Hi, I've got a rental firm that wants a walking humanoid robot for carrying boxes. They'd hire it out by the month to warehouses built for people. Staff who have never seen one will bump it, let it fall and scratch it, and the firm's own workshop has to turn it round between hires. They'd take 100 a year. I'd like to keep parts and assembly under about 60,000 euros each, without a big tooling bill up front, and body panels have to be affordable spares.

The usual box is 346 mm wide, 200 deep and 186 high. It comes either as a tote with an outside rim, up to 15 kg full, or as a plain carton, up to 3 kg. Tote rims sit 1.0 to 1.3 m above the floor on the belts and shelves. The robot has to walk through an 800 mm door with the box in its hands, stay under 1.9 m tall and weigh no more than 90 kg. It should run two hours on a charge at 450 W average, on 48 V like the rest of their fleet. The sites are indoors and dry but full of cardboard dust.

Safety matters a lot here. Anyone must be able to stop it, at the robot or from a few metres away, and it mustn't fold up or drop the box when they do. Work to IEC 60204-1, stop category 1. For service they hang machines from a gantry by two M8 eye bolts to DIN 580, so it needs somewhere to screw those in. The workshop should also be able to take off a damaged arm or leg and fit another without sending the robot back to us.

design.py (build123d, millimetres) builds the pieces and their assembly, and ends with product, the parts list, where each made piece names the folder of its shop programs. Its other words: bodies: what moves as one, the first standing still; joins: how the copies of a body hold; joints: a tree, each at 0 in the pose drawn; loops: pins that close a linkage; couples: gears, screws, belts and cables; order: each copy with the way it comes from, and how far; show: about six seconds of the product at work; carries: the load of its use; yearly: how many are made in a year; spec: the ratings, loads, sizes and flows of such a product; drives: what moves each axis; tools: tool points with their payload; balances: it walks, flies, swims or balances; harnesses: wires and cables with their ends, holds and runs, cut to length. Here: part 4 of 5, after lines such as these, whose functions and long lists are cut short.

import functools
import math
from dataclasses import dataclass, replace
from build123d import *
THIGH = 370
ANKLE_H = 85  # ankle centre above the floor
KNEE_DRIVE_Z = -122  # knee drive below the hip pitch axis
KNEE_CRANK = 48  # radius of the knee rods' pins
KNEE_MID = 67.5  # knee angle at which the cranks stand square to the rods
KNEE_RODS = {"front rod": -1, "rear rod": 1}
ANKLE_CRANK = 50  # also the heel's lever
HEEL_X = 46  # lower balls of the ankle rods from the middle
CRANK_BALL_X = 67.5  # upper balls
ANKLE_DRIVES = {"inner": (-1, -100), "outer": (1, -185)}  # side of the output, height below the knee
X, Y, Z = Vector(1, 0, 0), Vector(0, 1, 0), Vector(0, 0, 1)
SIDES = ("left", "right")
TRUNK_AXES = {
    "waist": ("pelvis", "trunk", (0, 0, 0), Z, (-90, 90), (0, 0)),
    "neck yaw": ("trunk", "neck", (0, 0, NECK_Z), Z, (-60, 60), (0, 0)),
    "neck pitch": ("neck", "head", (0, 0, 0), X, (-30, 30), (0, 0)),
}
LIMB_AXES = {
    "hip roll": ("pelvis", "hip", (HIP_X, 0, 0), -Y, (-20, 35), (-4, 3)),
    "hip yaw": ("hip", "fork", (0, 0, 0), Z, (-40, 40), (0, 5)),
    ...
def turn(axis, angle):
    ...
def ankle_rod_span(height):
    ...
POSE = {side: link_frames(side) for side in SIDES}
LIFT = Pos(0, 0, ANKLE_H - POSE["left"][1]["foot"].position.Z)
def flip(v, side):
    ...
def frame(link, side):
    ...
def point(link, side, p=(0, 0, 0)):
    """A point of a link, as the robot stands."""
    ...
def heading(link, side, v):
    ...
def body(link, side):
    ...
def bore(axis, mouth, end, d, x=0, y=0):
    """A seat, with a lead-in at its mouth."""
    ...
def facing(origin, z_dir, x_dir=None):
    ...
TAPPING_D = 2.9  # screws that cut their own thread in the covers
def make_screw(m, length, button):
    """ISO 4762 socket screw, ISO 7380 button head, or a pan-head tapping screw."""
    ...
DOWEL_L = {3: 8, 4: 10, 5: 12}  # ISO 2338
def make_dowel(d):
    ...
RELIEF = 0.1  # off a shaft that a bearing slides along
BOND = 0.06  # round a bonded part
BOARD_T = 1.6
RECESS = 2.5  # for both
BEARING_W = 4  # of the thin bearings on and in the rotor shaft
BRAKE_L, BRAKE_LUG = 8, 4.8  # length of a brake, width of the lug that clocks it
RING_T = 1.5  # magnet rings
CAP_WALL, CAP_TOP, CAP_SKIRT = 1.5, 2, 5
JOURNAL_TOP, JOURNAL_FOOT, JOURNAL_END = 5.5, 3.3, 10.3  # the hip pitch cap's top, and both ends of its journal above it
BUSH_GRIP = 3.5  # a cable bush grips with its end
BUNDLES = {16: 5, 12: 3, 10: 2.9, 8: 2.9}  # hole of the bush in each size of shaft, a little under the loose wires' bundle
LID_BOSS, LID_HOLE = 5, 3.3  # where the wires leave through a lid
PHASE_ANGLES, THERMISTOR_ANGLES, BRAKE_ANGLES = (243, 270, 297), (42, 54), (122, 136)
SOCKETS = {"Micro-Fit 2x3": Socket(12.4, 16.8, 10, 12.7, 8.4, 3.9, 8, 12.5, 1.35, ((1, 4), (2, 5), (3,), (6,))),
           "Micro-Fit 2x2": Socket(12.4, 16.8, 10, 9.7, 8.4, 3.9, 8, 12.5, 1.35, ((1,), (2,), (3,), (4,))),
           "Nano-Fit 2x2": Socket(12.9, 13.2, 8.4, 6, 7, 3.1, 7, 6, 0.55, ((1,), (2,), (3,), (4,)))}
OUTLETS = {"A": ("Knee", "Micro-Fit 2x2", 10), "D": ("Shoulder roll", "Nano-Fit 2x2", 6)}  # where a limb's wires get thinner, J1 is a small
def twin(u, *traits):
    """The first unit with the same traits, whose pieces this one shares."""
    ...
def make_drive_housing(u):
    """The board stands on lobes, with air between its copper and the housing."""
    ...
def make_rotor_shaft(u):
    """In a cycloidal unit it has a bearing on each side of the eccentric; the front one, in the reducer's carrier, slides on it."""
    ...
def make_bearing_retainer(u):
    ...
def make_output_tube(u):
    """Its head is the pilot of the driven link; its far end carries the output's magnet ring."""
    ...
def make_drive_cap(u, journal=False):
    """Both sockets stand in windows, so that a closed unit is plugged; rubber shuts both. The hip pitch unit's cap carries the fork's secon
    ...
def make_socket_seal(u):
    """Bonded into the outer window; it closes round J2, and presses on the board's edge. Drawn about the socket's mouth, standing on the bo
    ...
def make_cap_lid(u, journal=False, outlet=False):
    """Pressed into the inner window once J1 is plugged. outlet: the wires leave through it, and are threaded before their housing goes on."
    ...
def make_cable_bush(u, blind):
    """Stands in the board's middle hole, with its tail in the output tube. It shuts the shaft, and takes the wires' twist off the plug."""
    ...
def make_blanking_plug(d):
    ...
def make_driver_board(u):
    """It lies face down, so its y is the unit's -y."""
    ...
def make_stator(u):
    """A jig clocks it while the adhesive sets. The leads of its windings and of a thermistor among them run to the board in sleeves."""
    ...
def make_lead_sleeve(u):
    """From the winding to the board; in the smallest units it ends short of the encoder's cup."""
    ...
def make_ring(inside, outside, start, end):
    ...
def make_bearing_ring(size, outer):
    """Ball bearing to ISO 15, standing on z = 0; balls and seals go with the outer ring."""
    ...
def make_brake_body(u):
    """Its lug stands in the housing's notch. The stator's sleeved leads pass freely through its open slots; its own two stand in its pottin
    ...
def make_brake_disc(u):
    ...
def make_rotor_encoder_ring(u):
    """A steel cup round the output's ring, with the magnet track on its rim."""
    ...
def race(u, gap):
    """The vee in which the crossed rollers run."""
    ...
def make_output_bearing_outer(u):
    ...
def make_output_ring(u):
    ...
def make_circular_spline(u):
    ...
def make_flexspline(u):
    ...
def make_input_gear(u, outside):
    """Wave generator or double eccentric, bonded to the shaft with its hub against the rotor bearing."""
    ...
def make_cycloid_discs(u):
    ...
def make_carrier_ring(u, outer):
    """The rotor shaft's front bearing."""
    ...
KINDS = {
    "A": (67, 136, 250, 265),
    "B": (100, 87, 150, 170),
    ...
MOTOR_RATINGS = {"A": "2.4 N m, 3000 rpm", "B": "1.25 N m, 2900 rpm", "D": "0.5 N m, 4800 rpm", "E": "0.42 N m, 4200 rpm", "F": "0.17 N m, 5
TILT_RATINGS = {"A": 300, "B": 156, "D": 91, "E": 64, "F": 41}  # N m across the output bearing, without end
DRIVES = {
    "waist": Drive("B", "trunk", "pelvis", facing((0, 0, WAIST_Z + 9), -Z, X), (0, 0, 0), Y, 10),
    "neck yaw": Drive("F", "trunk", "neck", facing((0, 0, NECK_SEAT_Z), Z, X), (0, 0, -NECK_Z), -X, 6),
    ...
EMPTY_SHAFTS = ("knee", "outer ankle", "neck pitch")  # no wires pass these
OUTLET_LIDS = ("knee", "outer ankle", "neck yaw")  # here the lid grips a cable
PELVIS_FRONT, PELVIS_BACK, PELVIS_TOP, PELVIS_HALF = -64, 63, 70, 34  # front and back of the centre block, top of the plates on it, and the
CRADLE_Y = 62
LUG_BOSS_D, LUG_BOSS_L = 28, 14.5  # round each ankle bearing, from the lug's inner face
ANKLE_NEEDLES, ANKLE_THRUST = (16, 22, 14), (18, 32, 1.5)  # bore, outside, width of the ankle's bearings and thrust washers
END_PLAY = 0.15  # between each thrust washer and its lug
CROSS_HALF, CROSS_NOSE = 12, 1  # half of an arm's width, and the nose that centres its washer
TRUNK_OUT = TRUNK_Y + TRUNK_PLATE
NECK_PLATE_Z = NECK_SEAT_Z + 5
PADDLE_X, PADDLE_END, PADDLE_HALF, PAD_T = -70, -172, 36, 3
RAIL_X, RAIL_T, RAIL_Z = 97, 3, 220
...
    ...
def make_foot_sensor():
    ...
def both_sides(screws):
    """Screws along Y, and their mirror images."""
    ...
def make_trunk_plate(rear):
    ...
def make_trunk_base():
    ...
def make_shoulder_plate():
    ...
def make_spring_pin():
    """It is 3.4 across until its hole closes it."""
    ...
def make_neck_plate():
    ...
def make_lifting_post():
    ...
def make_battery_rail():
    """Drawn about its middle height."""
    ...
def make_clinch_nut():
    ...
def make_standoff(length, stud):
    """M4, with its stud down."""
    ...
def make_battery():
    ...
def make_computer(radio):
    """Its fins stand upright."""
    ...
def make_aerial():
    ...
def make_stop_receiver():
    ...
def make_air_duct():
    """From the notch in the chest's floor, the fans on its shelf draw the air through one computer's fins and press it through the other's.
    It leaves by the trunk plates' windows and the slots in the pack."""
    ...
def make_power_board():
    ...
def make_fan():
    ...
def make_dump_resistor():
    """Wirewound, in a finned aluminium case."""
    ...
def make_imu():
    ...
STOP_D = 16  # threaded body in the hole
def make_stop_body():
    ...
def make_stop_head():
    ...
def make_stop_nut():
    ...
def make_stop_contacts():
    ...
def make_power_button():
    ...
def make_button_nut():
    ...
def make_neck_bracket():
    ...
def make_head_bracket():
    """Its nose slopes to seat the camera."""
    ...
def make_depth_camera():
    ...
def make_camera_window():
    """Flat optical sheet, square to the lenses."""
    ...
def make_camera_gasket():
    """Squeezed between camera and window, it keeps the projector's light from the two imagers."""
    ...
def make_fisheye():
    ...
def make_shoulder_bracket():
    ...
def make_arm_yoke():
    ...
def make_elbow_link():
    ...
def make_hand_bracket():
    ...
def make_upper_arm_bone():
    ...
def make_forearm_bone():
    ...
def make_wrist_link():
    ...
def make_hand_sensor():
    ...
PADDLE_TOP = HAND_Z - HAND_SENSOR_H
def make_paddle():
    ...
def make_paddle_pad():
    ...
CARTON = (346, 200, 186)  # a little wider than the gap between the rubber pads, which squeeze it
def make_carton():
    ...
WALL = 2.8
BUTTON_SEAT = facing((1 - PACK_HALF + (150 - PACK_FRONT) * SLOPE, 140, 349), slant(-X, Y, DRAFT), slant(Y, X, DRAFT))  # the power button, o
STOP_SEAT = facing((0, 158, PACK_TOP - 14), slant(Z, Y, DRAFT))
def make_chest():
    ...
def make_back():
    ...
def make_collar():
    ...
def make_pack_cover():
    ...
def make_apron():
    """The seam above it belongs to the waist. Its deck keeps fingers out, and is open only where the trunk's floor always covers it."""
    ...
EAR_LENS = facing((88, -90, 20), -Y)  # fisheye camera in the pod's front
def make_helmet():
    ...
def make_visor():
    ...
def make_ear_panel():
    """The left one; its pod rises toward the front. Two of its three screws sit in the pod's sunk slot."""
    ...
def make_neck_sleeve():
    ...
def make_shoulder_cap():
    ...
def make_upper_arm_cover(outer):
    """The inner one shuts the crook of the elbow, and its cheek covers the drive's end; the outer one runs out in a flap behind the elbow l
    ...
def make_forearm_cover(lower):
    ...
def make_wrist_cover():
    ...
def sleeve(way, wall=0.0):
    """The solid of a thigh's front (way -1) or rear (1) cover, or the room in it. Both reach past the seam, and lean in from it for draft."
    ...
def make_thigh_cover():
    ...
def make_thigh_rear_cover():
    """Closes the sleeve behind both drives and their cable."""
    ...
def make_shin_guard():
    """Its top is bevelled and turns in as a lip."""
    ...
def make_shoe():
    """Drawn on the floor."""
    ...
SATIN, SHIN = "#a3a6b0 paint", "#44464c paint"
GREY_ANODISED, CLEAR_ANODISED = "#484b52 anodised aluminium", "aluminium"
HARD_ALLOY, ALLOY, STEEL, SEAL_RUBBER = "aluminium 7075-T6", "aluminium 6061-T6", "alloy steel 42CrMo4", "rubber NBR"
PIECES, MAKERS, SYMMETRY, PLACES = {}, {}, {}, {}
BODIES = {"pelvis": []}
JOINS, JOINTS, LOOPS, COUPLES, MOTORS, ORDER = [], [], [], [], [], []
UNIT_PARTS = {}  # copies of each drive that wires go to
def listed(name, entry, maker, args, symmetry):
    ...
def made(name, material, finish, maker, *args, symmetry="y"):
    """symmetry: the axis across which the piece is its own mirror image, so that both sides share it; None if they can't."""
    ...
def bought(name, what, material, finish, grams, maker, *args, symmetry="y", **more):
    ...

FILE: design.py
class Bench:
    """Steps of assembly on one side. Places and ways are given in a link's frame."""

    def __init__(self, side, steps=None):
        self.side, self.steps = side, [] if steps is None else steps

    def copy(self, name, link, at=Location(), moves_with=None):
        name = name if name in PIECES else f"{name} {self.side or 'left'}"
        plane = Plane(frame(link, self.side) * (at.location if isinstance(at, Plane) else at))
        if self.side == "right":
            x, z = (-1 if SYMMETRY[name] == axis else 1 for axis in "xz")
            plane = Plane(flip(plane.origin, "right"), x * flip(plane.x_dir, "right"), z * flip(plane.z_dir, "right"))
        PLACES.setdefault(name, []).append(plane.location)
        copy = f"{name}-{len(PLACES[name])}"
        BODIES.setdefault(moves_with or body(link, self.side), []).append(copy)
        return copy

    def step(self, names, link, way, travel=150):
        """way: where it comes from, or several moves from its place outward."""
        if isinstance(way, list):
            self.steps.append({"put": names, "path": [list(heading(link, self.side, move)) for move in way]})
        else:
            self.steps.append({"put": names, "from": list(heading(link, self.side, way)), "travel": travel})

    def put(self, name, link, way=Z, at=Location(), travel=150, join=None, moves_with=None):
        copy = self.copy(name, link, at, moves_with)
        self.step([copy], link, way, travel)
        if join:
            JOINS.append([copy, *join])
        return copy

    def screw(self, link, *sets, moves_with=None):
        """Socket screws are class 12.9 and go in with threadlocker; in aluminium they get the torque of class 8.8."""
        for s in sets:
            size = f"2.9x{s.length}" if s.m == TAPPING_D else f"M{s.m}x{s.length}"
            name = f"{'Button screw' if s.button else 'Screw'} {size}"
            if name not in PIECES:
                listed(name, {"bought": f"{'TAPPING' if s.m == TAPPING_D else 'ISO7380' if s.button else 'ISO4762'} {size}", "finish": "zinc steel"}, make_screw, (s.m, s.length, s.button), "y")
            self.step([self.copy(name, link, s.plane.location * Pos(*spot), moves_with) for spot in s.spots], link, s.plane.z_dir, s.length + max(s.sunk, 4) + 2)

    def dowel(self, link, pins, host, moves_with=None, join="press"):
        name = listed(f"Dowel {pins.d}x{DOWEL_L[pins.d]}", {"bought": f"ISO2338 {pins.d}x{DOWEL_L[pins.d]}", "finish": "bright steel"}, make_dowel, (pins.d,), "y")
        placed = [self.copy(name, link, pins.plane.location * Pos(*spot, -DOWEL_L[pins.d] / 2), moves_with) for spot in pins.spots]
        self.step(placed, link, pins.plane.z_dir, DOWEL_L[pins.d])
        JOINS.extend([copy, host, join] for copy in placed)

    def bearing(self, size, link, at, way, outer_on, inner_on, seat=None, join="press"):
        """Both rings of a ball bearing, joined to seat if there is one; gives the inner ring's copy."""
        label, rings = "x".join(map(str, size)), []
        for outer, on in ((True, outer_on), (False, inner_on)):
            name = f"Bearing {label} {'outer' if outer else 'inner'} ring"
            grams = (size[1] ** 2 - size[0] ** 2) * size[2] * (0.003 if outer else 0.0015)
            bought(name, f"sealed deep groove ball bearing {label}", "bearing steel", "bright steel", grams, make_bearing_ring, size, outer)
            rings.append(self.copy(name, link, at, on))
        self.step(rings, link, way, size[2] + 30)
        if seat:
            JOINS.append([rings[0], seat, join])
        return rings[1]

    def add(self, other, name, link, way, travel=150):
        """Puts in what was built on another bench."""
        name = f"{self.side} {name}" if self.side else name
        self.steps.append({"group": name, "steps": other.steps})
        self.step([f"@{name}"], link, way, travel)

    def link(self, name):
        return body(name, self.side)

    def drive(self, joint, way=None):
        """Builds a servo unit, and screws it to its link."""
        d = DRIVES[joint]
        u, (ratio, rated, peak, speed) = d.unit, KINDS[d.kind]
        core, wound, geared, held = (twin(u, *traits) for traits in (["motor"], ["motor", "brake"], ["d", "gear"], ["d", "bearing"]))
        name, link, seat, out = body(joint, self.side), d.holder, d.seat.location, d.seat.z_dir
        rotor, driven, bench, size = f"{name} rotor", self.link(d.driven), Bench(self.side), u.name
        volume = lambda outside, inside, length: math.pi / 4 * (outside**2 - inside**2) * length / 1000
        (od, stack, end, gap, bore), rear, wave = u.motor, seat * Pos(0, 0, u.board - core.board), not u.cycloidal
        motor = f"frameless torque motor {od} x {stack} with 10k thermistor and PTFE-sleeved leads, 48 V, {MOTOR_RATINGS[core.name]}"
        reducer = f"hollow high-torque {'strain wave' if wave else 'cycloidal'} reducer {u.d} mm, {ratio} to 1, {peak} N m peak, with crossed roller bearing for {TILT_RATINGS[core.name]} N m"
        reducer += "" if wave else " and input ball bearing {} x {} x {}".format(*u.bearing)
        housing = bench.put(made(f"Drive housing {size}", ALLOY, CLEAR_ANODISED if size == "A" else GREY_ANODISED, make_drive_housing, u), link, out, seat)
        stator = bench.copy(bought(f"Stator {wound.name}", motor, "laminated silicon steel and copper", "copper", 6.2 * volume(od, gap, stack + end), make_stator, wound), link, seat)
        sleeve, hand = bought(f"Lead sleeve {wound.name}", motor, "PTFE", "white plastic", 0.05 if u.brake else 0.02, make_lead_sleeve, wound), -1 if self.side == "right" else 1
        bench.step([stator, *(bench.copy(sleeve, link, seat * Pos(x, hand * y)) for x, y in u.leads(PHASE_ANGLES + THERMISTOR_ANGLES))], link, -out)
        JOINS.append([stator, housing, "glue"])
        race = bench.bearing(u.bearing, link, seat * Pos(0, 0, u.wall), out, self.link(link), rotor, housing)  # with retaining compound, for when the housing is warm
        bench.put(made(f"Bearing retainer {held.name}", "stainless steel 304", "stainless steel", make_bearing_retainer, held), link, out, seat * Pos(0, 0, -u.gear - RECESS))
        spindle = Bench(self.side)
        shaft = spindle.put(made(f"Rotor shaft {size}", HARD_ALLOY, CLEAR_ANODISED, make_rotor_shaft, u), link, out, seat, join=(race, "press"), moves_with=rotor)
        magnets = spindle.put(bought(f"Rotor {core.name}", motor, "steel ring with neodymium magnets", "nickel", 7.5 * volume(gap - 1, bore, stack + 2), make_ring, bore, gap - 1, u.stack_end - 1, u.stack + 1),
                              link, out, seat, join=(shaft, "glue"), moves_with=rotor)
        steady = spindle.bearing((u.tube, u.inner, BEARING_W), link, seat * Pos(0, 0, u.steady), out if wave else -out, rotor, driven, shaft)
        bench.add(spindle, f"{joint} spindle", link, -out)
        if u.brake:
            brake = f"spring-applied disc brake {od + 1} mm, {u.brake} N m, 48 V 5 W"
            parts = [bench.copy(bought(f"Brake {wound.name}", brake, "steel", "blackened steel", 5 * volume(od, u.hub, BRAKE_L), make_brake_body, wound), link, seat),
                     bench.copy(bought(f"Brake disc {wound.name}", brake, "steel", "steel", 7.8 * (volume(od - 13, u.hub, 1.4) + volume(u.hub, u.bearing[0], 7)), make_brake_disc, wound), link, seat, rotor)]
            bench.step(parts, link, -out)
            JOINS.extend([[parts[0], housing, "glue"], [parts[1], shaft, "glue"]])
        mass = 3.3 * volume(u.d, u.bore, u.gear + u.plate / 2)
        gear = lambda part, finish, share, maker, *args, **more: bought(f"{part} {geared.name}", reducer, "alloy steel", finish, share * mass * (1.15 if wave else 1.25), maker, geared, *args, **more)
        turned = frame(link, self.side).inverse() * frame(d.driven, self.side) * d.out.location
        parts = [bench.copy(gear("Output bearing outer ring", "blackened steel", 0.37, make_output_bearing_outer), link, seat),
                 bench.copy(gear("Circular spline" if wave else "Pin ring", "steel", 0.2, make_circular_spline), link, seat),
                 bench.copy(gear("Output bearing inner ring", "bright steel", 0.2, make_output_ring, threads=u.flange_screws().threads(u.nose)), link, turned, driven),
                 bench.copy(gear("Flexspline", "bright steel", 0.06, make_flexspline) if wave else gear("Cycloid discs", "bright steel", 0.24, make_cycloid_discs), link, turned, driven),
                 bench.copy(gear("Wave generator", "bright steel", 0.11, make_input_gear, u.pitch_d - 1.4) if wave else gear("Eccentric", "bright steel", 0.025, make_input_gear, u.bearing[0] + 8), link, seat, rotor)]
        if u.cycloidal:
            parts += [bench.copy(gear(f"Carrier bearing {ring} ring", "bright steel", share, make_carrier_ring, ring == "outer"), link, seat * Pos(0, 0, u.front - u.bearing[2]), on)
                      for ring, share, on in (("outer", 0.02, driven), ("inner", 0.01, rotor))]
        bench.step(parts, link, out)
        bench.screw(link, u.tie_screws.moved(seat))
        bench.dowel(link, u.seat_dowel.moved(seat), parts[0])
        tube = bench.put(made(f"Output tube {size}", HARD_ALLOY, CLEAR_ANODISED, make_output_tube, u), link, out, turned, join=(parts[2], "glue"), moves_with=driven)
        JOINS.extend([[parts[4], shaft, "glue"], [steady, tube, "press"]])  # glue: anaerobic retaining compound
        what = f"magnetic encoder cup {u.bearing[0]} x {u.rotor_track + 2.6:.1f}, one track of {round(math.pi * u.rotor_track / 2.56)} pole pairs"
        bench.put(bought(f"Rotor encoder ring {wound.name}", what, "steel with bonded ferrite", "black plastic", 6 * volume(u.rotor_track, u.bearing[0], 2), make_rotor_encoder_ring, wound), link, -out, seat, join=(shaft, "glue"), moves_with=rotor)
        what = f"absolute magnetic encoder ring {u.tube} x {u.output_ring}, nonius tracks of 32 and 31 pole pairs"
        bench.put(bought(f"Output encoder ring {core.name}", what, "steel with bonded ferrite", "black plastic", 6 * volume(u.output_ring, u.tube, RING_T), make_ring, u.tube + BOND - RELIEF, u.output_ring, core.rings, core.rings + RING_T),
                  link, -out, rear, join=(tube, "glue"), moves_with=driven)
        fused = OUTLETS[size] if OUTLETS.get(size, "-")[0].lower() == joint else None
        board = made(f"{fused[0]} driver board" if fused else f"Driver board {wound.name}", "FR4", "green", make_driver_board, wound)
        board = bench.put(board, link, -out, seat * Pos(0, 0, u.board) * Rot(180, 0, 0), join=(stator, "solder"))
        if u.seated:
            bench.screw(link, u.board_screws.moved(seat))
        cap = made("Hip pitch cap" if joint == "hip pitch" else f"Drive cap {core.name}", HARD_ALLOY if joint == "hip pitch" else ALLOY, CLEAR_ANODISED if size == "A" else GREY_ANODISED, make_drive_cap, core, joint == "hip pitch")
        if joint == "hip pitch":  # the fork's second bearing is pressed on by its inner ring, with an anvil inside the loose cap
            loose = Bench(self.side)
            cap = loose.put(cap, link, -out, rear)
            JOINS.append([loose.bearing(IDLER_BEARING, d.driven, IDLER_FACE, -X, driven, self.link(link)), cap, "press"])
            bench.add(loose, f"{joint} cap", link, -out)
        else:
            cap = bench.put(cap, link, -out, rear)
        bench.screw(link, u.cap_screws.moved(seat))
        plugged = twin(u, "plug")
        bench.put(made(f"Socket seal {plugged.name}", SEAL_RUBBER, "black rubber", make_socket_seal, plugged), link, -out,
                  seat * Pos(u.mouth("J2", u.plug), 0, u.board - BOARD_T) * Rot(180, 0, 0), 14, (cap, "glue"))
        UNIT_PARTS[name] = {"board": board, "cap": cap, "motor": [stator, magnets], "J1": fused[1] if fused else u.plug, "J2": u.plug}
        if joint in EMPTY_SHAFTS:
            bench.bush(joint)
        self.add(bench, f"{joint} drive", link, way or -out)
        self.screw(link, d.mount)
        self.dowel(link, u.flange_dowel.moved(turned), parts[2], driven, "glue")
        axis, output = heading(link, self.side, out), driven if d.driven.endswith("crank") else name
        JOINTS.append({"name": rotor, "type": "hinge", "on": self.link(link), "moves": rotor, "at": list(point(link, self.side, d.seat.origin)), "axis": list(axis)})
        hinge = next(j for j in JOINTS if j["name"] == output)
        sense = round(axis.dot(Vector(hinge["axis"]))) * (1 if hinge["moves"] == driven else -1)
        COUPLES.append({"follows": rotor, "drive": output, "ratio": -sense * ratio, "between": [parts[4], parts[3]], "unit": True})
        if not joint.endswith("ankle"):
            MOTORS.append({"joint": name, "by": [stator, magnets], "rated": rated, "peak": peak, "speed": speed, "brake": bool(u.brake)})

    def bush(self, joint):
        d, parts, blind = DRIVES[joint], UNIT_PARTS[self.link(joint)], joint in EMPTY_SHAFTS
        u, what = d.unit, "blind grommet" if blind else f"slit grommet for {BUNDLES[d.unit.bore]} mm of wires"
        name = bought(f"{'Shaft plug' if blind else 'Cable bush'} {u.bore + 1}", f"{what}, with tail, for a {u.bore + 1} mm hole", SEAL_RUBBER, "black rubber", u.bore**2 / 160, make_cable_bush, u, blind)
        depth = u.room + CAP_TOP + JOURNAL_END * (joint == "hip pitch")
        parts["bush"] = self.put(name, d.holder, -d.seat.z_dir, d.seat.offset(u.board - BOARD_T), depth + u.bush + 1, (parts["board"], "press"))

    def seal(self, *joints):
        """Shuts drives whose inner socket has been plugged."""
        for joint in joints:
            d, parts, journal, outlet = DRIVES[joint], UNIT_PARTS[self.link(joint)], joint == "hip pitch", joint in OUTLET_LIDS
            u, core, way = d.unit, twin(d.unit, "motor"), -d.seat.z_dir
            if joint not in EMPTY_SHAFTS + OUTLET_LIDS:
                self.bush(joint)
            name = f"{joint.capitalize()} lid" if journal or outlet else f"Cap lid {core.name}"
            parts["lid"] = self.put(made(name, SEAL_RUBBER, "black rubber", make_cap_lid, core, journal, outlet), d.holder, way, d.seat.offset(u.board - core.board), 6, (parts["cap"], "press"))
            if journal:
                plug = bought("Blanking plug", f"blanking plug for an {u.opening} mm hole", SEAL_RUBBER, "black rubber", 0.9, make_blanking_plug, u.opening)
                self.put(plug, d.holder, way, d.seat.offset(-u.length - JOURNAL_END).location * Rot(180, 0, 0), 10, (parts["cap"], "press"))


def hinge(name, side, on, moves, axis, **more):
    axis = heading(moves, side, axis) * (-1 if side == "right" else 1)
    JOINTS.append({"name": body(name, side), "type": "hinge", "on": body(on, side), "moves": body(moves, side), "at": list(point(moves, side)), "axis": list(axis), **more})


def axes(side, table):
    for joint, (on, moves, _, axis, limits, _) in table.items():
        hinge(joint, side, on, moves, axis, range=[round(end - POSE[side or "left"][0][joint], 1) for end in limits])


def cover(bench, name, link, way, maker, *args, finish=SATIN, material="PA12", symmetry="x", **more):
    return bench.put(made(name, material, finish, maker, *args, symmetry=symmetry), link, way, **more)


def metal(bench, name, link, way, maker, *args, finish=GREY_ANODISED, material=HARD_ALLOY, symmetry="y", **more):
    return bench.put(made(name, material, finish, maker, *args, symmetry=symmetry), link, way, **more)


def build_pelvis():
    robot, plate = Bench(None, ORDER), Bench(None)
    block = metal(robot, "Pelvis block", "pelvis", Z, make_pelvis_block)
    for pins in PELVIS_DOWELS:
        robot.dowel("pelvis", pins, block)
    rear = metal(plate, "Pelvis rear plate", "pelvis", Y, make_pelvis_rear_plate)
    plate.put(bought("Grommet", "slit cable grommet for an 18 mm hole, 9 mm bore", "rubber", "black rubber", 3, make_grommet), "pelvis", Y, travel=20, join=(rear, "press"))
    for side in SIDES:
        Bench(side, plate.steps).drive("hip roll")
    robot.add(plate, "pelvis rear", "pelvis", Y)
    robot.screw("pelvis", PELVIS_SCREWS[1])
    front = Bench(None)
    metal(front, "Pelvis front plate", "pelvis", -Y, make_pelvis_front_plate)
    for side in SIDES:
        hip, pivot = Bench(side, ORDER), Bench(side, front.steps)
        cradle = metal(hip, "Hip cradle", "hip", -Y, make_hip_cradle, symmetry="x")
        hip.screw("hip", DRIVES["hip roll"].flange)
        hip.put(bought("Cable clip", "nylon P-clip for 6 mm, M3", "pa6", "black plastic", 0.4, make_cable_clip, symmetry="x"), "hip", Z, Pos(CLIP_X, 0, 0), 30)
        hip.screw("hip", CLIP_SCREW.moved(Pos(CLIP_X, 0, 0)))
        hip.drive("hip yaw")
        hip.seal("hip roll", "hip yaw")
        trunnion = metal(pivot, "Hip trunnion", "pelvis", -Y, make_hip_trunnion, finish=CLEAR_ANODISED, at=TRUNNION_SEAT)
        pivot.screw("pelvis", TRUNNION_SCREWS.moved(TRUNNION_SEAT.location))
        JOINS.append([pivot.bearing(HIP_BEARING, "hip", facing((0, -CRADLE_Y, 0), Y), Y, hip.link("hip"), "pelvis", cradle, "glue"), trunnion, "press"])
    robot.add(front, "pelvis front", "pelvis", -Y)
    robot.screw("pelvis", PELVIS_SCREWS[0])
    cover(robot, "Apron", "pelvis", Z, make_apron)
    robot.screw("pelvis", APRON_SCREWS)


def build_foot(side):
    foot, floor = Bench(side), Pos(0, 0, -ANKLE_H)
    plate = metal(foot, "Foot plate", "foot", Z, make_foot_plate, symmetry="x", at=floor)
    sensor = bought("Foot force sensor", "six-axis force sensor 74 x 22, 3 kN, CAN, 48 V", "aluminium", "aluminium", 300, make_foot_sensor, threads=FOOT_SCREWS.threads(10) + SEAT_SCREWS.threads(10))
    foot.put(sensor, "foot", Z, floor)
    foot.screw("foot", FOOT_SCREWS.moved(floor))
    cover(foot, "Shoe", "foot", Z, make_shoe, finish="#7d818c paint", at=floor)
    foot.screw("foot", SHOE_SCREWS.moved(floor))
    foot.put(made("Sole", "rubber NR", "black rubber", make_sole, symmetry="x"), "foot", -Z, floor, join=(plate, "glue"))
    top, spider = Bench(side), Bench(side)
    seat = metal(top, "Ankle seat", "foot", Z, make_ankle_seat, symmetry="x", at=floor)
    ankle_needles(top, ANKLE_PINS[2:], "foot", seat)
    cross = metal(spider, "Ankle cross", "cross", Z, make_ankle_cross, material=STEEL, finish="blackened steel")
    inside, outside, width = ANKLE_THRUST
    thrust = bought("Ankle thrust washer", f"steel-backed composite thrust washer {inside} x {outside} x {width}", "steel", "bright steel", 6.2, make_ring, inside, outside, 0, width)
    for pin in ANKLE_PINS:  # bonded by its steel back with retaining compound; its PTFE lining runs on the lug
        spider.put(thrust, "cross", pin.z_dir, pin.offset(-CROSS_NOSE), 10, (cross, "glue"))
    top.add(spider, "ankle cross", "cross", Z)
    ankle_pins(top, ANKLE_PINS[2:])
    metal(top, "Ankle cap", "foot", -Y, make_ankle_cap, finish=CLEAR_ANODISED, symmetry="x", at=floor, travel=30)
    top.screw("foot", ANKLE_CAP_SCREWS.moved(floor))
    foot.add(top, "ankle", "foot", Z)
    foot.screw("foot", SEAT_SCREWS.moved(floor))
    return foot


def ankle_needles(bench, pins, link, fork):
    """Each greased cup is pressed into the bare fork with its seal outward, while an anvil backs the lug."""
    race, outside, width = ANKLE_NEEDLES
    needles = bought("Ankle needle bearing", f"sealed drawn cup needle bearing HK{race}{width}-RS, {race} x {outside} x {width}", "bearing steel", "bright steel", 13, make_ring, race + 0.03, outside, 0, width)
    start = ANKLE_THRUST[2] + END_PLAY - CROSS_NOSE + (LUG_BOSS_L - width) / 2
    for pin in pins:
        bench.put(needles, "cross", pin.z_dir, pin.offset(start), 24, (fork, "press"), bench.link(link))


def ankle_pins(bench, pins):
    """Each pin slides through its needles into the cross."""
    for pin in pins:
        metal(bench, "Ankle pin", "cross", pin.z_dir, make_ankle_pin, material="case-hardening steel 16MnCr5", finish="bright steel", at=pin, travel=24)
        bench.screw("cross", PIN_SCREW.moved(pin.location))


def build_ankle_rod(shank, name):
    side, (out, height) = shank.side, ANKLE_DRIVES[name]
    link, crank, span, rod = f"{name} rod", f"{name} crank", ankle_rod_span(height), Bench(side)
    what = "wide-angle rod end M8, male, bore 6, 10 kN"
    stud = [{"male": True, "d": 8, "pitch": 1.25, "from": [0, 0, -ROD_END_REACH - 14], "to": [0, 0, -18]}]
    metal(rod, f"Ankle rod {name}", link, Z, make_ankle_rod, name, at=Pos(0, 0, -ROD_END_REACH))
    cranked = Location() if out > 0 else Rot(0, 180, 0)
    balls = ((crank, cranked * Pos(CRANK_BALL_X, ANKLE_CRANK, 0)), ("foot", Pos(out * HEEL_X, ANKLE_CRANK, 0)))
    for at, way, (on, place) in zip((Location(), Pos(0, 0, -span) * Rot(180, 0, 0)), (Z, -Z), balls):
        end = Bench(side)
        end.step([end.copy(bought("Rod end", what, "steel", "blackened steel", 24, make_rod_end, threads=stud), link, at),
                  end.copy(bought("Rod end ball", what, "bearing steel", "chrome", 14, make_rod_ball), on, place)], link, way)
        end.put(listed("Jam nut", {"bought": "ISO4035 M8"}, make_jam_nut, (), "y"), link, -way, at * Pos(0, 0, -ROD_END_REACH), 30)
        rod.add(end, f"{link} end {'top' if way.Z > 0 else 'bottom'}", link, way, 30)
    shank.add(rod, link, "shank", out * X, 60)
    shank.screw(crank, CRANK_SCREW.moved(cranked))
    shank.screw("foot", HEEL_SCREWS[out > 0])
    JOINTS.append({"name": body(link, side), "type": "ball", "on": body(crank, side), "moves": body(link, side), "at": list(point(link, side)), "axis": list(heading(link, side, Z))})
    LOOPS.append({"between": [body(link, side), body("foot", side)], "type": "ball", "at": list(point(link, side, (0, 0, -span)))})


def build_shank(side):
    shank = Bench(side)
    strut = metal(shank, "Shank strut", "shank", Z, make_shank_strut, symmetry="x")
    ankle_needles(shank, ANKLE_PINS[:2], "shank", strut)
    for name, (out, _) in ANKLE_DRIVES.items():
        wall = Bench(side)
        hinge(f"{name} crank", side, "shank", f"{name} crank", X)
        metal(wall, f"Shank plate {name}", "shank", out * X, make_shank_plate, name)
        wall.drive(f"{name} ankle")
        wall.seal(f"{name} ankle")
        metal(wall, "Ankle crank", f"{name} crank", out * X, make_ankle_crank, symmetry="z", at=Location() if out > 0 else Rot(0, 180, 0))
        wall.screw(f"{name} crank", DRIVES[f"{name} ankle"].flange)
        shank.dowel("shank", STRUT_DOWELS[out > 0], strut)
        if out < 0:
            tie = Bench(side)
            clevis = metal(tie, "Knee clevis", "shank", X, make_knee_clevis, symmetry="x")
            for pins in BRACE_DOWELS:
                tie.dowel("shank", pins, clevis)
            wall.add(tie, "clevis", "shank", X)
            wall.screw("shank", BRACE_SCREWS[0])
        shank.add(wall, f"{name} shank wall", "shank", out * X)
        shank.screw("shank", STRUT_SCREWS[out > 0])
    shank.screw("shank", BRACE_SCREWS[1])
    cover(shank, "Shin guard", "shank", -Y, make_shin_guard, finish=SHIN)
    shank.screw("shank", *GUARD_SCREWS)
    shank.add(build_foot(side), "foot", "shank", -Z)
    ankle_pins(shank, ANKLE_PINS[:2])
    for name in ANKLE_DRIVES:
        build_ankle_rod(shank, name)
    _, rated, peak, speed = KINDS["C"]
    # Both motors drive both axes, together for pitch and opposed for roll, and the two axes share their torque; each is listed with one
    for joint, other, name, lever in (("ankle pitch", "ankle roll", "inner", 2), ("ankle roll", "ankle pitch", "outer", 2 * HEEL_X / ANKLE_CRANK)):
        MOTORS.append({"joint": body(joint, side), "by": UNIT_PARTS[body(f"{name} ankle", side)]["motor"], "with": body(other, side),
                       "rated": round(rated * lever), "peak": round(peak * lever), "speed": speed, "brake": True})
    return shank


def pinned_crank(thigh, name, link, maker, at=Location()):
    """A knee crank with its two pins and their sleeves."""
    bench = Bench(thigh.side)
    crank = metal(bench, name, link, X, maker, symmetry="z", at=at)
    for way in KNEE_RODS.values():
        ear = at * facing((0, way * KNEE_CRANK, 0), X).location
        metal(bench, "Knee pin", link, -X, make_knee_pin, material=STEEL, finish="bright steel", at=ear, travel=30, join=(crank, "press"))
        metal(bench, "Knee sleeve", link, X, make_knee_sleeve, material="case-hardening steel 16MnCr5", finish="bright steel", at=ear, travel=30)
    thigh.add(bench, name.lower(), link, X)

def build_leg(side):
    leg, thigh, cheek = Bench(side, ORDER), Bench(side), Bench(side)
    hinge("knee crank", side, "thigh", "knee crank", X)
    fork = metal(leg, "Hip fork", "fork", -Z, make_hip_fork, finish="#767a82 anodised aluminium")
    leg.screw("fork", DRIVES["hip yaw"].flange)
    bone = metal(thigh, "Thigh frame", "thigh", X, make_thigh_frame, finish="#8f99a6 anodised aluminium", symmetry="x")
    thigh.dowel("thigh", THIGH_DOWELS, bone)
    metal(thigh, "Thigh drive plate", "thigh", X, make_thigh_drive_plate, finish=CLEAR_ANODISED)
    thigh.screw("thigh", THIGH_PLATE_SCREWS)
    thigh.drive("hip pitch")
    thigh.drive("knee")
    pinned_crank(thigh, "Knee crank", "knee crank", make_knee_crank)
    thigh.screw("knee crank", DRIVES["knee"].flange)
    thigh.add(build_shank(side), "shank", "shank", -Z)
    axle = metal(thigh, "Knee axle", "thigh", X, make_knee_axle, finish=CLEAR_ANODISED, at=facing((0, 0, -THIGH), X), join=(bone, "press"))
    for s in (1, -1):
        race = thigh.bearing(IDLER_BEARING, "shank", facing((s * KNEE_BEARING_X, 0, 0), s * X), s * X, leg.link("shank"), leg.link("thigh"), f"Knee clevis-{SIDES.index(side) + 1}")
        JOINS.append([race, axle, "press"])
    thigh.seal("knee")
    cranked = turn(X, -KNEE_MID)
    pinned_crank(thigh, "Knee disc", "shank", make_knee_disc, cranked)
    metal(thigh, "Knee hub", "shank", -X, make_knee_hub, at=KNEE_HUB_SEAT)
    thigh.screw("shank", KNEE_DISC_SCREWS.moved(cranked), KNEE_HUB_SCREWS.moved(KNEE_HUB_SEAT.location))
    span = THIGH + KNEE_DRIVE_Z
    for link, way in KNEE_RODS.items():
        rod, ends = Bench(side), [(leg.link(on), facing((0, 0, z), X).location) for on, z in (("knee crank", 0), ("shank", -span))]
        eye = metal(rod, "Knee rod", link, X, make_knee_rod, finish="#767a82 anodised aluminium", at=Pos(RACE_START + THRUST_T, 0, 0))
        needles = bought("Needle bearing", "drawn cup needle bearing HK1410", "bearing steel", "bright steel", 8.3, make_ring, RACE_D + 0.03, NEEDLE_D, 0, ROD_T)
        thrust = bought("Thrust washer", "PTFE-lined thrust washer 15 x 22 x 0.5", "steel", "bright steel", 0.8, make_ring, RACE_D + 1.1, COLLAR_D, 0, THRUST_T)
        for on, at in ends:
            rod.put(needles, link, X, at * Pos(0, 0, RACE_START + THRUST_T), 30, (eye, "press"))
            thigh.put(thrust, link, X, at * Pos(0, 0, RACE_START), 30, moves_with=on)
        thigh.add(rod, link, "thigh", X)
        for on, at in ends:
            thigh.put(thrust, link, X, at * Pos(0, 0, RACE_END - THRUST_T), 30, moves_with=on)
            thigh.put(bought("Knee pin washer", "hardened large washer 6.4 x 18 x 1.6", "steel", "zinc steel", 2.8, make_ring, 6.4, 18, 0, KNEE_PIN_SCREW.grip), link, X, at * Pos(0, 0, RACE_END), 30, moves_with=on)
            thigh.screw(link, KNEE_PIN_SCREW.moved(at), moves_with=on)
        hinge(link, side, "knee crank", link, X)
        LOOPS.append({"between": [leg.link(link), leg.link("shank")], "at": list(point(link, side, (RACE_START, 0, -span))), "axis": list(heading(link, side, X))})
    leg.add(thigh, "leg", "fork", [-8 * X, -300 * Y])
    leg.screw("fork", DRIVES["hip pitch"].flange)
    leg.dowel("fork", CHEEK_DOWELS, fork)
    leg.seal("hip pitch")
    metal(cheek, "Fork cheek", "fork", -X, make_fork_cheek, finish="#767a82 anodised aluminium")
    spring = bought("Wave washer", f"wave spring washer for bearing 6004, {WAVE_OD} x {WAVE_ID} x {WAVE_T}, 75 N", "spring steel", "oiled spring steel", 1.6, make_wave_washer, flexible=True)
    cheek.put(spring, "fork", X, IDLER_FACE.offset(-WAVE_HIGH), 20)
    leg.add(cheek, "cheek", "fork", [-14 * X, 200 * Y])
    leg.screw("fork", CHEEK_SCREWS)
    front = Bench(side)
    cover(front, "Thigh cover", "thigh", -Y, make_thigh_cover, material="PC-ABS", symmetry=None)
    for screws in THIGH_COVER_SCREWS:
        standoffs(front, screws, THIGH_STANDOFF, 8, -0.7, "thigh")
    leg.add(front, "thigh cover", "thigh", [-160 * Y, -200 * Z])
    leg.screw("thigh", *THIGH_COVER_SCREWS)
    cover(leg, "Thigh rear cover", "thigh", Y, make_thigh_rear_cover, material="PC-ABS", symmetry=None, travel=80)
    leg.screw("thigh", THIGH_REAR_SCREWS)


def shoulder_pins(bench, way, plate):
    pin = bought("Spring pin", "slotted spring pin ISO 8752 3 x 12, heavy duty, 6.32 kN", "spring steel", "oiled spring steel", 0.4, make_spring_pin, flexible=True)
    pins = [bench.copy(pin, "trunk", facing((x, way * TRUNK_OUT, z), way * Y)) for x, z in SHOULDER_PINS]
    bench.step(pins, "trunk", way * Y, SPRING_PIN_L + 4)
    JOINS.extend([copy, host, "press"] for copy in pins for host in (plate, f"Shoulder plate-{SIDES.index(bench.side) + 1}"))


def build_trunk():
    robot, base = Bench(None, ORDER), Bench(None)
    metal(base, "Trunk base", "trunk", Z, make_trunk_base, material=ALLOY)
    base.drive("waist")
    base.put(bought("Inertial unit", "six-axis inertial unit, USB", "aluminium", "#c8481e paint", 45, make_imu), "trunk")
    base.put(bought("Dump resistor", "aluminium-housed wirewound resistor 8.2 ohm, 50 W, 500 J a pulse", "aluminium", "#c9a53c anodised aluminium", 30, make_dump_resistor), "trunk", Z, DUMP_SEAT)
    base.screw("trunk", IMU_SCREWS, DUMP_SCREWS.moved(DUMP_SEAT.location))
    robot.add(base, "trunk base", "trunk", Z)
    robot.screw("pelvis", DRIVES["waist"].flange)
    front = Bench(None)
    plate = metal(front, "Trunk front plate", "trunk", Y, make_trunk_plate, False, material=ALLOY)
    sma = {"d": SMA_D, "pitch": 0.706}
    jacks = [{"male": True, **sma, "from": [s * (COMPUTER_HALF + 7), *tuple(AERIAL_SEAT.origin)[1:]], "to": [s * COMPUTER_HALF, *tuple(AERIAL_SEAT.origin)[1:]]} for s in (-1, 1)]
    for (name, z), radio, grams in zip(COMPUTER_Z.items(), (False, True), (750, 1300)):
        what = f"{name.lower()}, 48 V {grams // 25} W, CAN, Ethernet, {'USB 3.2 and Wi-Fi 6 with two RP-SMA jacks' if radio else 'USB'}"
        front.put(bought(name, what, "aluminium", "#1e2024 paint", grams, make_computer, radio, threads=COMPUTER_SCREWS.threads(9) + jacks * radio), "trunk", -Y, Pos(0, 0, z))
        front.screw("trunk", COMPUTER_SCREWS.moved(Pos(0, 0, z)))
    what = "two-channel radio stop receiver, 12 V 1 W, with aerial, two relay contacts that open when the hand-held stop is pressed or out of reach"
    front.put(bought("Stop receiver", what, "ABS", "yellow plastic", 60, make_stop_receiver), "trunk", -Y)
    front.screw("trunk", RADIO_SCREWS)
    spacer = bought("Spacer", "spacer sleeve 3.2 x 6 x 8", "brass", "nickel", 1.4, make_ring, 3.2, 6, -8, 0)
    front.step([front.copy(spacer, "trunk", POWER_BOARD.location * Pos(*spot)) for spot in POWER_SCREWS.spots], "trunk", Y)
    front.put(made("Power board", "FR4", "green", make_power_board), "trunk", Y, POWER_BOARD)
    front.screw("trunk", POWER_SCREWS)
    robot.add(front, "trunk front", "trunk", -Y)
    robot.screw("trunk", BASE_SCREWS[0])
    duct = Bench(None)
    cover(duct, "Air duct", "trunk", -Y, make_air_duct, finish="black plastic")
    for side in SIDES:
        fan = Bench(side, duct.steps)
        fan.put(bought("Fan", "ball-bearing fan 60 mm, 12 V 1.5 W", "PBT", "black plastic", 35, make_fan), "trunk", Z, FAN_SEAT)
        fan.screw("trunk", FAN_SCREWS.moved(FAN_SEAT.location))
    robot.add(duct, "air duct", "trunk", -Y)
    robot.screw("trunk", DUCT_SCREWS)
    aerial = bought("Aerial", "dual-band Wi-Fi stub aerial, RP-SMA", "brass and TPE", "black plastic", 5, make_aerial, threads=[{"male": False, **sma, "from": [0, 0, 1], "to": [0, 0, 7]}])
    for side in SIDES:
        shoulder, trunk = Bench(side), Bench(side, ORDER)
        trunk.put(aerial, "trunk", X, Pos(0, 0, COMPUTER_Z["Vision computer"]) * AERIAL_SEAT.location, 15)
        metal(shoulder, "Shoulder plate", "trunk", X, make_shoulder_plate)
        shoulder.drive("shoulder pitch")
        trunk.add(shoulder, "shoulder plate", "trunk", Y)
        trunk.seal("shoulder pitch")
        trunk.screw("trunk", SHOULDER_SCREWS[0])
        shoulder_pins(trunk, -1, plate)
    top = Bench(None)
    metal(top, "Neck plate", "trunk", Z, make_neck_plate, material=ALLOY)
    for spot in HOIST:
        metal(top, "Lifting post", "trunk", Z, make_lifting_post, material=STEEL, finish="blackened steel", at=Pos(*spot, NECK_PLATE_Z), travel=20)
    top.screw("trunk", POST_SCREWS)
    top.drive("neck yaw")
    robot.add(top, "neck plate", "trunk", Z)
    robot.seal("neck yaw")
    robot.screw("trunk", NECK_SCREWS[0])
    plate = metal(robot, "Trunk rear plate", "trunk", Y, make_trunk_plate, True, material=ALLOY)
    robot.screw("trunk", BASE_SCREWS[1], both_sides(SHOULDER_SCREWS[1]), NECK_SCREWS[1])
    for side in SIDES:
        trunk, rail = Bench(side, ORDER), Bench(side)
        shoulder_pins(trunk, 1, plate)
        sheet = metal(rail, "Battery rail", "trunk", Y, make_battery_rail, material="aluminium 5052-H32", finish=CLEAR_ANODISED, symmetry="z", at=Pos(0, 0, RAIL_Z))
        for y, z in PACK_SCREWS[1].spots:
            rail.put(listed("Clinch nut", {"bought": "CLINCH M4"}, make_clinch_nut, (), "y"), "trunk", -X, facing((RAIL_X, y, z), -X), 10, (sheet, "press"))
        trunk.add(rail, "battery rail", "trunk", Y)
        trunk.screw("trunk", RAIL_SCREWS)


def standoffs(bench, screws, length, stud, pitch, link="trunk"):
    """Under a set of screws. A negative pitch: the stud cuts its own thread."""
    threads = [{"male": True, "d": 4, "pitch": pitch, "from": [0, 0, -stud], "to": [0, 0, 0]}, {"male": False, "d": 4, "pitch": 0.7, "from": [0, 0, length], "to": [0, 0, length - 8]}]
    name = bought(f"Standoff M4x{length}", f"hexagon standoff M4 x {length}, female and {'thread-forming ' * (pitch < 0)}male", "steel", "zinc steel", 0.33 * length, make_standoff, length, stud, threads=threads)
    bench.step([bench.copy(name, link, screws.plane.location * Pos(*spot, -screws.grip - length)) for spot in screws.spots], link, screws.plane.z_dir, 12)


def close_trunk():
    robot, chest, pack = Bench(None, ORDER), Bench(None), Bench(None)
    cover(chest, "Chest", "trunk", -Y, make_chest, material="PC-ABS")
    standoffs(chest, CHEST_SCREWS, CHEST_STANDOFF, 8, -0.7)
    robot.add(chest, "chest", "trunk", -Y, 250)
    robot.screw("trunk", CHEST_SCREWS)
    ends = BATTERY_SCREWS.threads(10) + BATTERY_SCREWS.moved(Pos(0, 0, 2 * RAIL_Z) * Rot(0, 180, 0)).threads(10)
    robot.put(bought("Battery", "lithium-ion battery 48 V 20 Ah, 13 cells in series, with protection board, thermistor, main switch, on/off input, charging socket and XT90 socket", "cased lithium cells", "#1c3f7a plastic", 6200, make_battery, threads=ends), "trunk", Y)
    for side in SIDES:
        Bench(side, ORDER).screw("trunk", BATTERY_SCREWS)
    cover(robot, "Back", "trunk", Y, make_back, material="PC-ABS", travel=250)
    robot.screw("trunk", BACK_SCREWS, FLANK_SCREWS)
    cover(robot, "Collar", "trunk", Z, make_collar, finish="#3a4046 paint")
    robot.screw("trunk", COLLAR_SCREWS)
    for screws in PACK_SCREWS:
        standoffs(robot, screws, PACK_STANDOFF, 6, 0.7)
    cover(pack, "Pack cover", "trunk", Y, make_pack_cover, material="PC-ABS V0", finish="#868b96 paint")
    what, thread = "emergency stop button 16 mm, 30 mm head, twist release, 2 NC", {"d": STOP_D, "pitch": 1}
    pack.step([pack.copy(bought("Stop button", what, "pa6", "yellow plastic", 5, make_stop_body, threads=[{"male": True, **thread, "from": [0, 0, -9.5], "to": [0, 0, -0.5]}]), "trunk", STOP_SEAT),
               pack.copy(bought("Stop button head", what, "pa6", "red plastic", 6, make_stop_head), "trunk", STOP_SEAT)], "trunk", Z)
    pack.put(bought("Stop button nut", what, "pa6", "grey plastic", 1.5, make_stop_nut, threads=[{"male": False, **thread, "from": [0, 0, -5.9], "to": [0, 0, -2]}]), "trunk", -Z, STOP_SEAT, 30)
    pack.put(bought("Stop button contacts", what, "pa6", "grey plastic", 5, make_stop_contacts), "trunk", -Z, STOP_SEAT, 30)
    what = "stainless push button 16 mm, momentary, with lead"
    pack.put(bought("Power button", what, "stainless steel", "stainless steel", 9, make_power_button, threads=[{"male": True, **thread, "from": [0, 0, -12], "to": [0, 0, -0.5]}]), "trunk", BUTTON_SEAT.z_dir, BUTTON_SEAT, 30)
    pack.put(bought("Power button nut", what, "brass", "nickel", 3, make_button_nut, threads=[{"male": False, **thread, "from": [0, 0, -3], "to": [0, 0, 0]}]), "trunk", -BUTTON_SEAT.z_dir, BUTTON_SEAT.offset(1 - WALL), 30)
    robot.add(pack, "pack", "trunk", Y, 200)
    robot.screw("trunk", *PACK_SCREWS)


def build_head():
    robot, neck, head = Bench(None, ORDER), Bench(None), Bench(None)
    metal(neck, "Neck bracket", "neck", Z, make_neck_bracket)
    cover(neck, "Neck sleeve", "neck", -Z, make_neck_sleeve, finish="#6f6f78 paint")
    neck.screw("neck", SLEEVE_SCREWS)
    robot.add(neck, "neck", "neck", Z)
    robot.screw("neck", DRIVES["neck yaw"].flange)
    robot.drive("neck pitch")
    robot.seal("neck pitch")
    metal(head, "Head bracket", "head", X, make_head_bracket, material=ALLOY)
    head.put(bought("Depth camera", "stereo depth camera with a port each for two fisheye cameras, USB 3.2, 5 V 0.9 A", "aluminium", "#17181b paint", 75, make_depth_camera), "head", Z, CAMERA, 20)
    head.screw("head", CAMERA_SCREWS.moved(CAMERA.location))
    robot.add(head, "head", "head", X)
    robot.screw("head", DRIVES["neck pitch"].flange)
    face, ledge = Bench(None), CAMERA.offset(GASKET_GAP)
    visor = face.put(made("Visor", "PC", "#0b0b0e plastic", make_visor), "head", -Y)
    window = face.put(made("Camera window", "acrylic", "clear", make_camera_window), "head", -Y, ledge, 30, (visor, "glue"))
    face.put(made("Camera gasket", "foam", "black foam", make_camera_gasket), "head", -CAMERA.z_dir, ledge, 20, (window, "glue"))
    robot.add(face, "face", "head", -Y)
    robot.screw("head", *VISOR_SCREWS)
    cover(robot, "Helmet", "head", Y, make_helmet, travel=250)
    robot.screw("head", *HELMET_SCREWS)
    for side in SIDES:
        ear, fitter = Bench(side), Bench(side, ORDER)
        panel = cover(ear, "Ear panel", "head", X, make_ear_panel, symmetry=None)
        ear.put(bought("Fisheye camera", "fisheye camera module 12 mm", "glass and plastic", "black plastic", 6, make_fisheye), "head", -Y, EAR_LENS, 40, (panel, "glue"))
        fitter.add(ear, "ear", "head", X)
        fitter.screw("head", EAR_SCREWS[0])


def build_arm(side):
    arm, upper, fore, hand = Bench(side, ORDER), Bench(side), Bench(side), Bench(side)
    metal(arm, "Shoulder bracket", "shoulder", X, make_shoulder_bracket, symmetry="z")
    arm.screw("shoulder", DRIVES["shoulder pitch"].flange)
    arm.drive("shoulder roll")
    metal(upper, "Upper arm bone", "upper arm", X, make_upper_arm_bone)
    upper.drive("arm twist", [-12 * Z, -100 * Y])
    upper.drive("elbow")
    metal(upper, "Arm yoke", "yoke", Z, make_arm_yoke, finish=CLEAR_ANODISED, symmetry="x")
    upper.screw("yoke", DRIVES["arm twist"].flange)
    upper.seal("arm twist")
    metal(fore, "Forearm bone", "forearm", Y, make_forearm_bone, symmetry="x")
    fore.drive("forearm twist", [-12 * Z, -100 * X])
    fore.seal("forearm twist")
    fore.drive("wrist pitch")
    metal(fore, "Elbow link", "elbow link", Z, make_elbow_link, finish=CLEAR_ANODISED)
    fore.screw("elbow link", DRIVES["forearm twist"].flange)
    upper.add(fore, "forearm", "elbow link", X)
    upper.screw("elbow link", DRIVES["elbow"].flange)
    upper.seal("elbow")
    wrist = Bench(side)
    metal(wrist, "Wrist link", "wrist", Y, make_wrist_link, symmetry=None)
    wrist.drive("wrist roll")
    upper.add(wrist, "wrist", "wrist", Y)
    upper.screw("wrist", DRIVES["wrist pitch"].flange)
    upper.seal("wrist pitch")
    metal(hand, "Hand bracket", "hand", X, make_hand_bracket, finish=CLEAR_ANODISED)
    hand.put(bought("Wrist force sensor", "six-axis force sensor 54 x 20, 500 N, CAN, 48 V", "aluminium", "aluminium", 130, make_hand_sensor, threads=SENSOR_SCREWS.threads(8) + PADDLE_SCREWS.threads(8)), "hand", -Z)
    hand.screw("hand", SENSOR_SCREWS)
    paddle = metal(hand, "Paddle", "hand", -Z, make_paddle, material=ALLOY, finish="#83878e anodised aluminium")
    hand.screw("hand", PADDLE_SCREWS)
    hand.put(made("Paddle pad", "rubber NR", "black rubber", make_paddle_pad, symmetry="x"), "hand", -X, facing((PADDLE_X - PAD_T, 0, 0), X, Y), join=(paddle, "glue"))
    upper.add(hand, "hand", "hand", X)
    upper.screw("hand", DRIVES["wrist roll"].flange)
    upper.seal("wrist roll")
    cover(upper, "Wrist cover", "wrist", X, make_wrist_cover, symmetry=None)
    upper.screw("wrist", WRIST_COVER_SCREWS)
    cover(upper, "Forearm cover top", "forearm", -Y, make_forearm_cover, False, travel=100)
    cover(upper, "Forearm cover bottom", "forearm", Y, make_forearm_cover, True)
    upper.screw("forearm", *FOREARM_SCREWS)
    cover(upper, "Upper arm cover inner", "upper arm", -X, make_upper_arm_cover, False, symmetry=None)
    cover(upper, "Upper arm cover outer", "upper arm", X, make_upper_arm_cover, True, symmetry=None)
    upper.screw("upper arm", *UPPER_ARM_SCREWS)
    arm.add(upper, "arm", "yoke", -Y)
    arm.screw("yoke", DRIVES["shoulder roll"].flange)
    arm.seal("shoulder roll")
    cover(arm, "Shoulder cap", "shoulder", Z, make_shoulder_cap, symmetry=None)
    arm.screw("shoulder", CAP_SCREWS)


def take_carton():
    hand = point("hand", "left")
    at = LIFT.inverse() * Pos(0, hand.Y + PADDLE_TOP + 4 - CARTON[1] / 2, hand.Z - 30)
    carton = bought("Carton", "corrugated carton 346 x 200 x 186", "card", "#d9ab86 paint", 300, make_carton, prop=True)
    Bench(None, ORDER).put(carton, "pelvis", -Y, at, join=("Paddle pad-1", "clamp"), moves_with="left hand")


axes(None, TRUNK_AXES)
for each in SIDES:
    axes(each, LIMB_AXES)
build_pelvis()
build_trunk()
for each in SIDES:
    build_leg(each)
close_trunk()
build_head()
for each in SIDES:
    build_arm(each)
take_carton()


# ---------------------------------------------------------------- wiring
# Rails. Battery: 48 V, by 8 mm2 silicone wire (65 A) and XT90 (45 A) to the power board's 35 A fuse.
#   Drives: 48 V behind two MOSFET stages in series. Each is held on through one contact of the stop button, one of the radio stop and the motion computer's start contact.
#     The stop is of category 1 to IEC 60204-1: the computer reads both contacts, plants both feet and lowers the load, and 1.5 s later each stage's own timer opens it.
#     Whenever a drive loses its supply (stop, fuse, flat battery), its spring brake closes; only the neck has none.
#     A chopper switches the dump resistor across this rail above 57.5 V, and each driver has a suppressor diode.
#   No fuse is larger than the PTFE wires and the contacts behind it, and each is rated for 60 V DC or more.
#     The main fuse and the legs' are FKS blade fuses for 80 V DC that break 1000 A; they pass twice their rating for about a second, and the small slow fuses three times theirs.
#     Leg: 20 A, two AWG16 and two contacts a pole (25 A); below the knee 10 A, AWG18 (11.7 A). Phases without end: A 17 A, B 9 A, C 6 A.
#     Arm: 10 A, AWG18; beyond the shoulder 6 A, AWG20 (8.8 A) and Nano-Fit. Phases without end: D 6 A, E 4.5 A, F and G 2.2 A. Waist: 10 A, AWG18. Neck: 4 A, AWG22.
#   Logic: 48 V, 3 A fuse, not switched: motion computer 0.6 A, vision computer 1.1 A, and 12 V 0.4 A for the two fans, the stop circuit and its receiver.
# Each branch is a chain of cables from driver board to driver board, with 48 V and the twisted pair of a CAN bus of its own; it ends at the limb's force sensor.
#   The motion computer and the force sensors terminate the buses; those of waist and neck are short, and their last socket stays free.
#   Windings, thermistor and brake stand on their driver board with solder pins, and both encoder rings turn over its sensors.
#   With its lid and bush pulled, both sockets of a drive can be reached, and the plugs pass the shafts, so a limb parts at any joint; only the smallest shaft takes the housing after threading.
#   In a shaft the wires lie loose, without a sleeve, between the bush and the tie beyond the joint. They are clamped untwisted with the joint in the middle of its range,
#     and then twist by at most 750 degrees a metre (AWG16), 1150 (AWG18) and 1200 (AWG20 and the pair).
# The inertial unit goes to the motion computer, each fisheye camera to a port of its own on the depth camera, and that by USB 3.2 to the vision computer, which takes its tasks by Wi-Fi.
HARNESSES = []
POWER_REFS = {name: f"J{k + 1}" for k, name in enumerate(POWER_SOCKETS)}
TAGS = {name: name.upper().replace(" ", "_") for name in BRANCHES}
MOTION_NETS = ["+LOGIC", "+12V", "STOP1", "SENSE", *(f"{tag}_H" for tag in TAGS.values()), "GND", "START", "STOP2", "GND", *(f"{tag}_L" for tag in TAGS.values())]
STOP_NETS, SUPPLY_COLOURS = ("STOP1", "START", "STOP2", "START", "+12V", "GND"), {"+12V": "red", "GND": "black"}
USB_CORES = (("+5V", "red"), ("D-", "white"), ("D+", "green"), ("GND", "black"))
LEG_WIRE, LIMB_WIRE, ARM_WIRE, NECK_WIRE = "AWG16", "AWG18", "AWG20", "AWG22"
CAN_PAIR = {"kind": "2x0.14 twisted pair robot cable, thin-wall PTFE", "d": 1.6, "from": "a", "to": "b"}
STUBS = {"A": 35, "B": 25, "C": 15, "D": 15, "E": 14, "G": 19}  # free length from the inner plug to the bush; 4 more from a Nano-Fit in unit D


def branch_plug(name):
    return "Micro-Fit 2x3" if name.endswith("leg") else "Micro-Fit 2x2"


class Loom:
    """Harnesses of one side. A route lists free lengths, points (link, x, y, z) and holds."""

    def __init__(self, side):
        self.side = side

    def copy(self, name):
        return f"{name}-{len(PLACES[name]) if self.side == 'right' else 1}" if name in PIECES else f"{name} {self.side}-1"

    def at(self, link, *p):
        return [round(c, 2) for c in point(link, self.side, p)]

    def way(self, link, v):
        return [round(c, 4) for c in heading(link, self.side, Vector(v).normalized())]

    def driver(self, joint, ref, after=None):
        parts, d = UNIT_PARTS[body(joint, self.side)], DRIVES[joint]
        socket = SOCKETS[parts[ref]]
        (mouth,) = self.unit(joint, (d.unit.mouth(ref, parts[ref]), 0, d.unit.board - BOARD_T - socket.middle))
        end = {"board": parts["board"], "ref": ref, "by": parts[ref], "at": self.at(*mouth), "out": self.way(d.holder, d.seat.x_dir), "keyed": "by its place", "amps": socket.amps, "mm2": socket.mm2}
        return end | ({"after": after} if after else {}) | ({"fitted_in_place": True} if ref == "J1" and (d.unit.bore < 10 or joint in EMPTY_SHAFTS) else {})

    def power(self, name):
        end = {"board": "Power board-1", "ref": POWER_REFS[name], "keyed": "by its label"}
        return end | ({"by": branch_plug(name), "amps": SOCKETS[branch_plug(name)].amps, "mm2": SOCKETS[branch_plug(name)].mm2} if name in BRANCHES else {})

    def socket(self, copy, by, link, at, out, row):
        return {"on": copy, "by": by, "at": self.at(link, *at), "out": self.way(link, out), "row": self.way(link, row)}

    def hold(self, how, piece, link, at, along):
        return {how: self.copy(piece), "at": self.at(link, *at), "along": self.way(link, along)}

    def unit(self, joint, *spots):
        """Points in a drive's own frame."""
        d = DRIVES[joint]
        return [(d.holder, *d.seat.from_local_coords(spot)) for spot in spots]

    def gripped(self, joint, by):
        """The hold by a drive's "bush" or "lid"."""
        d, copy = DRIVES[joint], UNIT_PARTS[body(joint, self.side)][by]
        u = d.unit
        (spot,) = self.unit(joint, (0, 0, u.board - BOARD_T + u.bush - BUSH_GRIP / 2) if by == "bush" else (u.outlet, 0, 1.75 - u.length - LID_BOSS))
        return {"by": copy, "after": copy, "at": self.at(*spot), "along": self.way(d.holder, d.seat.z_dir)}

    def stub(self, joint):
        """The point that leads the wires from the inner plug to the axis."""
        u, socket = DRIVES[joint].unit, SOCKETS[UNIT_PARTS[body(joint, self.side)]["J1"]]
        start = socket.length + 1.5 - u.board_r + socket.plug
        return self.unit(joint, (max(0.45 * start, -7), 0, u.board - BOARD_T - socket.middle + 0.8))[0]

    def shaft(self, joint, length=None):
        """From the inner plug through the bush and along the hollow shaft; length: from the bush to the next hold. Without it, the other way."""
        u = DRIVES[joint].unit
        bush, along = self.gripped(joint, "bush"), self.unit(joint, (0, 0, u.board / 2), (0, 0, u.nose))
        stub = [STUBS[u.name] + 4 * (joint == "shoulder roll"), self.stub(joint)]
        return [*along[::-1], bush, *stub] if length is None else [*stub, bush, length, *along]

    def outlet(self, joint, length):
        """From the inner plug out through the lid."""
        return [length, self.stub(joint), self.gripped(joint, "lid")]

    def lay(self, name, a, b, route, after, cover="twisted", **conductors):
        """What runs in a shaft or under a lid stays bare."""
        holds, runs = {}, [["a"]]
        for item in route:
            if isinstance(item, dict):
                holds[key := f"h{len(holds) + 1}"] = item
                runs[-1].append(key)
                runs.append([key])
            else:
                runs[-1].append(self.at(*item) if isinstance(item, tuple) else item)
        runs[-1].append("b")
        bushes = {key for key, hold in holds.items() if hold.get("by", "").startswith("Cable bush")}
        exits = {key for key, hold in holds.items() if " lid" in hold.get("by", "")}
        bare = lambda run: not cover or "wires" not in conductors or run[0] in bushes or run[-1] in bushes | exits
        HARNESSES.append({"name": f"{self.side or ''} {name}".strip(), "after": after, "ends": {"a": a, "b": b}, "holds": holds,
                          "runs": [run if bare(run) else {"via": run, "cover": cover} for run in runs], **conductors})

    def bus(self, name, a, b, route, size, amps, after, branch=None, cover="sleeve"):
        self.lay(name, a, b, route, after, cover, **bus_conductors({"a": a, "b": b}, size, amps, branch))


def bus_conductors(ends, size, amps, branch):
    """48 V on as many wires as both plugs have pins for, and the bus on a twisted pair. amps: the mean at the hardest work."""
    (first, a), (second, b) = ends.items()
    tag = TAGS.get(branch)
    nets = (f"+{tag}>+48V", "GND", f"{tag}_H>CANH", f"{tag}_L>CANL") if branch else ("+OUT>+48V" if a.get("board", "").startswith(tuple(o[0] for o in OUTLETS.values())) and a["ref"] == "J1" else "+48V", "GND", "CANH", "CANL")
    pins = [list(zip(p, q)) for p, q in zip(*(SOCKETS.get(end["by"], SOCKETS["Micro-Fit 2x2"]).pins for end in (a, b)))]
    wires = [[net, f"{first}.{p}", f"{second}.{q}", f"{size} PTFE {colour}", amps / len(ways)] for net, ways, colour in zip(nets, pins, ("red", "black")) for p, q in ways]
    cores = [[net, str(p), str(q), colour, 0.05] for net, ((p, q),), colour in zip(nets[2:], pins[2:], ("yellow", "green"))]
    return {"wires": wires, "cables": [CAN_PAIR | {"from": first, "to": second, "cores": cores}]}

def wire_waist():
    """Both legs' feeds pass the waist as one bundle on its axis, and part behind the grommet."""
    w = Loom(None)
    holds = {"join": {"at": w.at("trunk", 0, 0, 236), "along": w.way("trunk", -Z)}, "grommet": w.hold("by", "Grommet", "pelvis", (0, PELVIS_BACK + 4, CABLE_Z), Y)}
    way = (("trunk", 0, 0, 195), ("trunk", 0, 0, 140), ("trunk", 0, 0, 88), ("pelvis", 0, 7, 52), ("pelvis", 0, 36, CABLE_Z + 1))
    feed = {"name": "leg feed", "after": "@neck plate", "ends": {}, "holds": holds, "runs": [["join", 248, *(w.at(*spot) for spot in way), "grommet"]], "wires": [], "cables": []}
    for side in SIDES:
        w, leg, board, hip = Loom(side), f"{side} leg", f"{side}_board", f"{side}_hip"
        ends = {board: w.power(leg), hip: w.driver("hip roll", "J2")}
        feed["ends"] |= ends
        feed["runs"] += [[board, 70, w.at("trunk", abs(POWER_SOCKETS[leg][0]) - 4, -6, 272), "join"],
                         {"via": ["grommet", 137, w.at("pelvis", 12, 126, 18), w.at("pelvis", 34, 157, 3), hip], "cover": "sleeve"}]
        for kind, conductors in bus_conductors(ends, LEG_WIRE, BRANCHES[leg][1], leg).items():
            feed[kind] += conductors
    HARNESSES.append(feed)
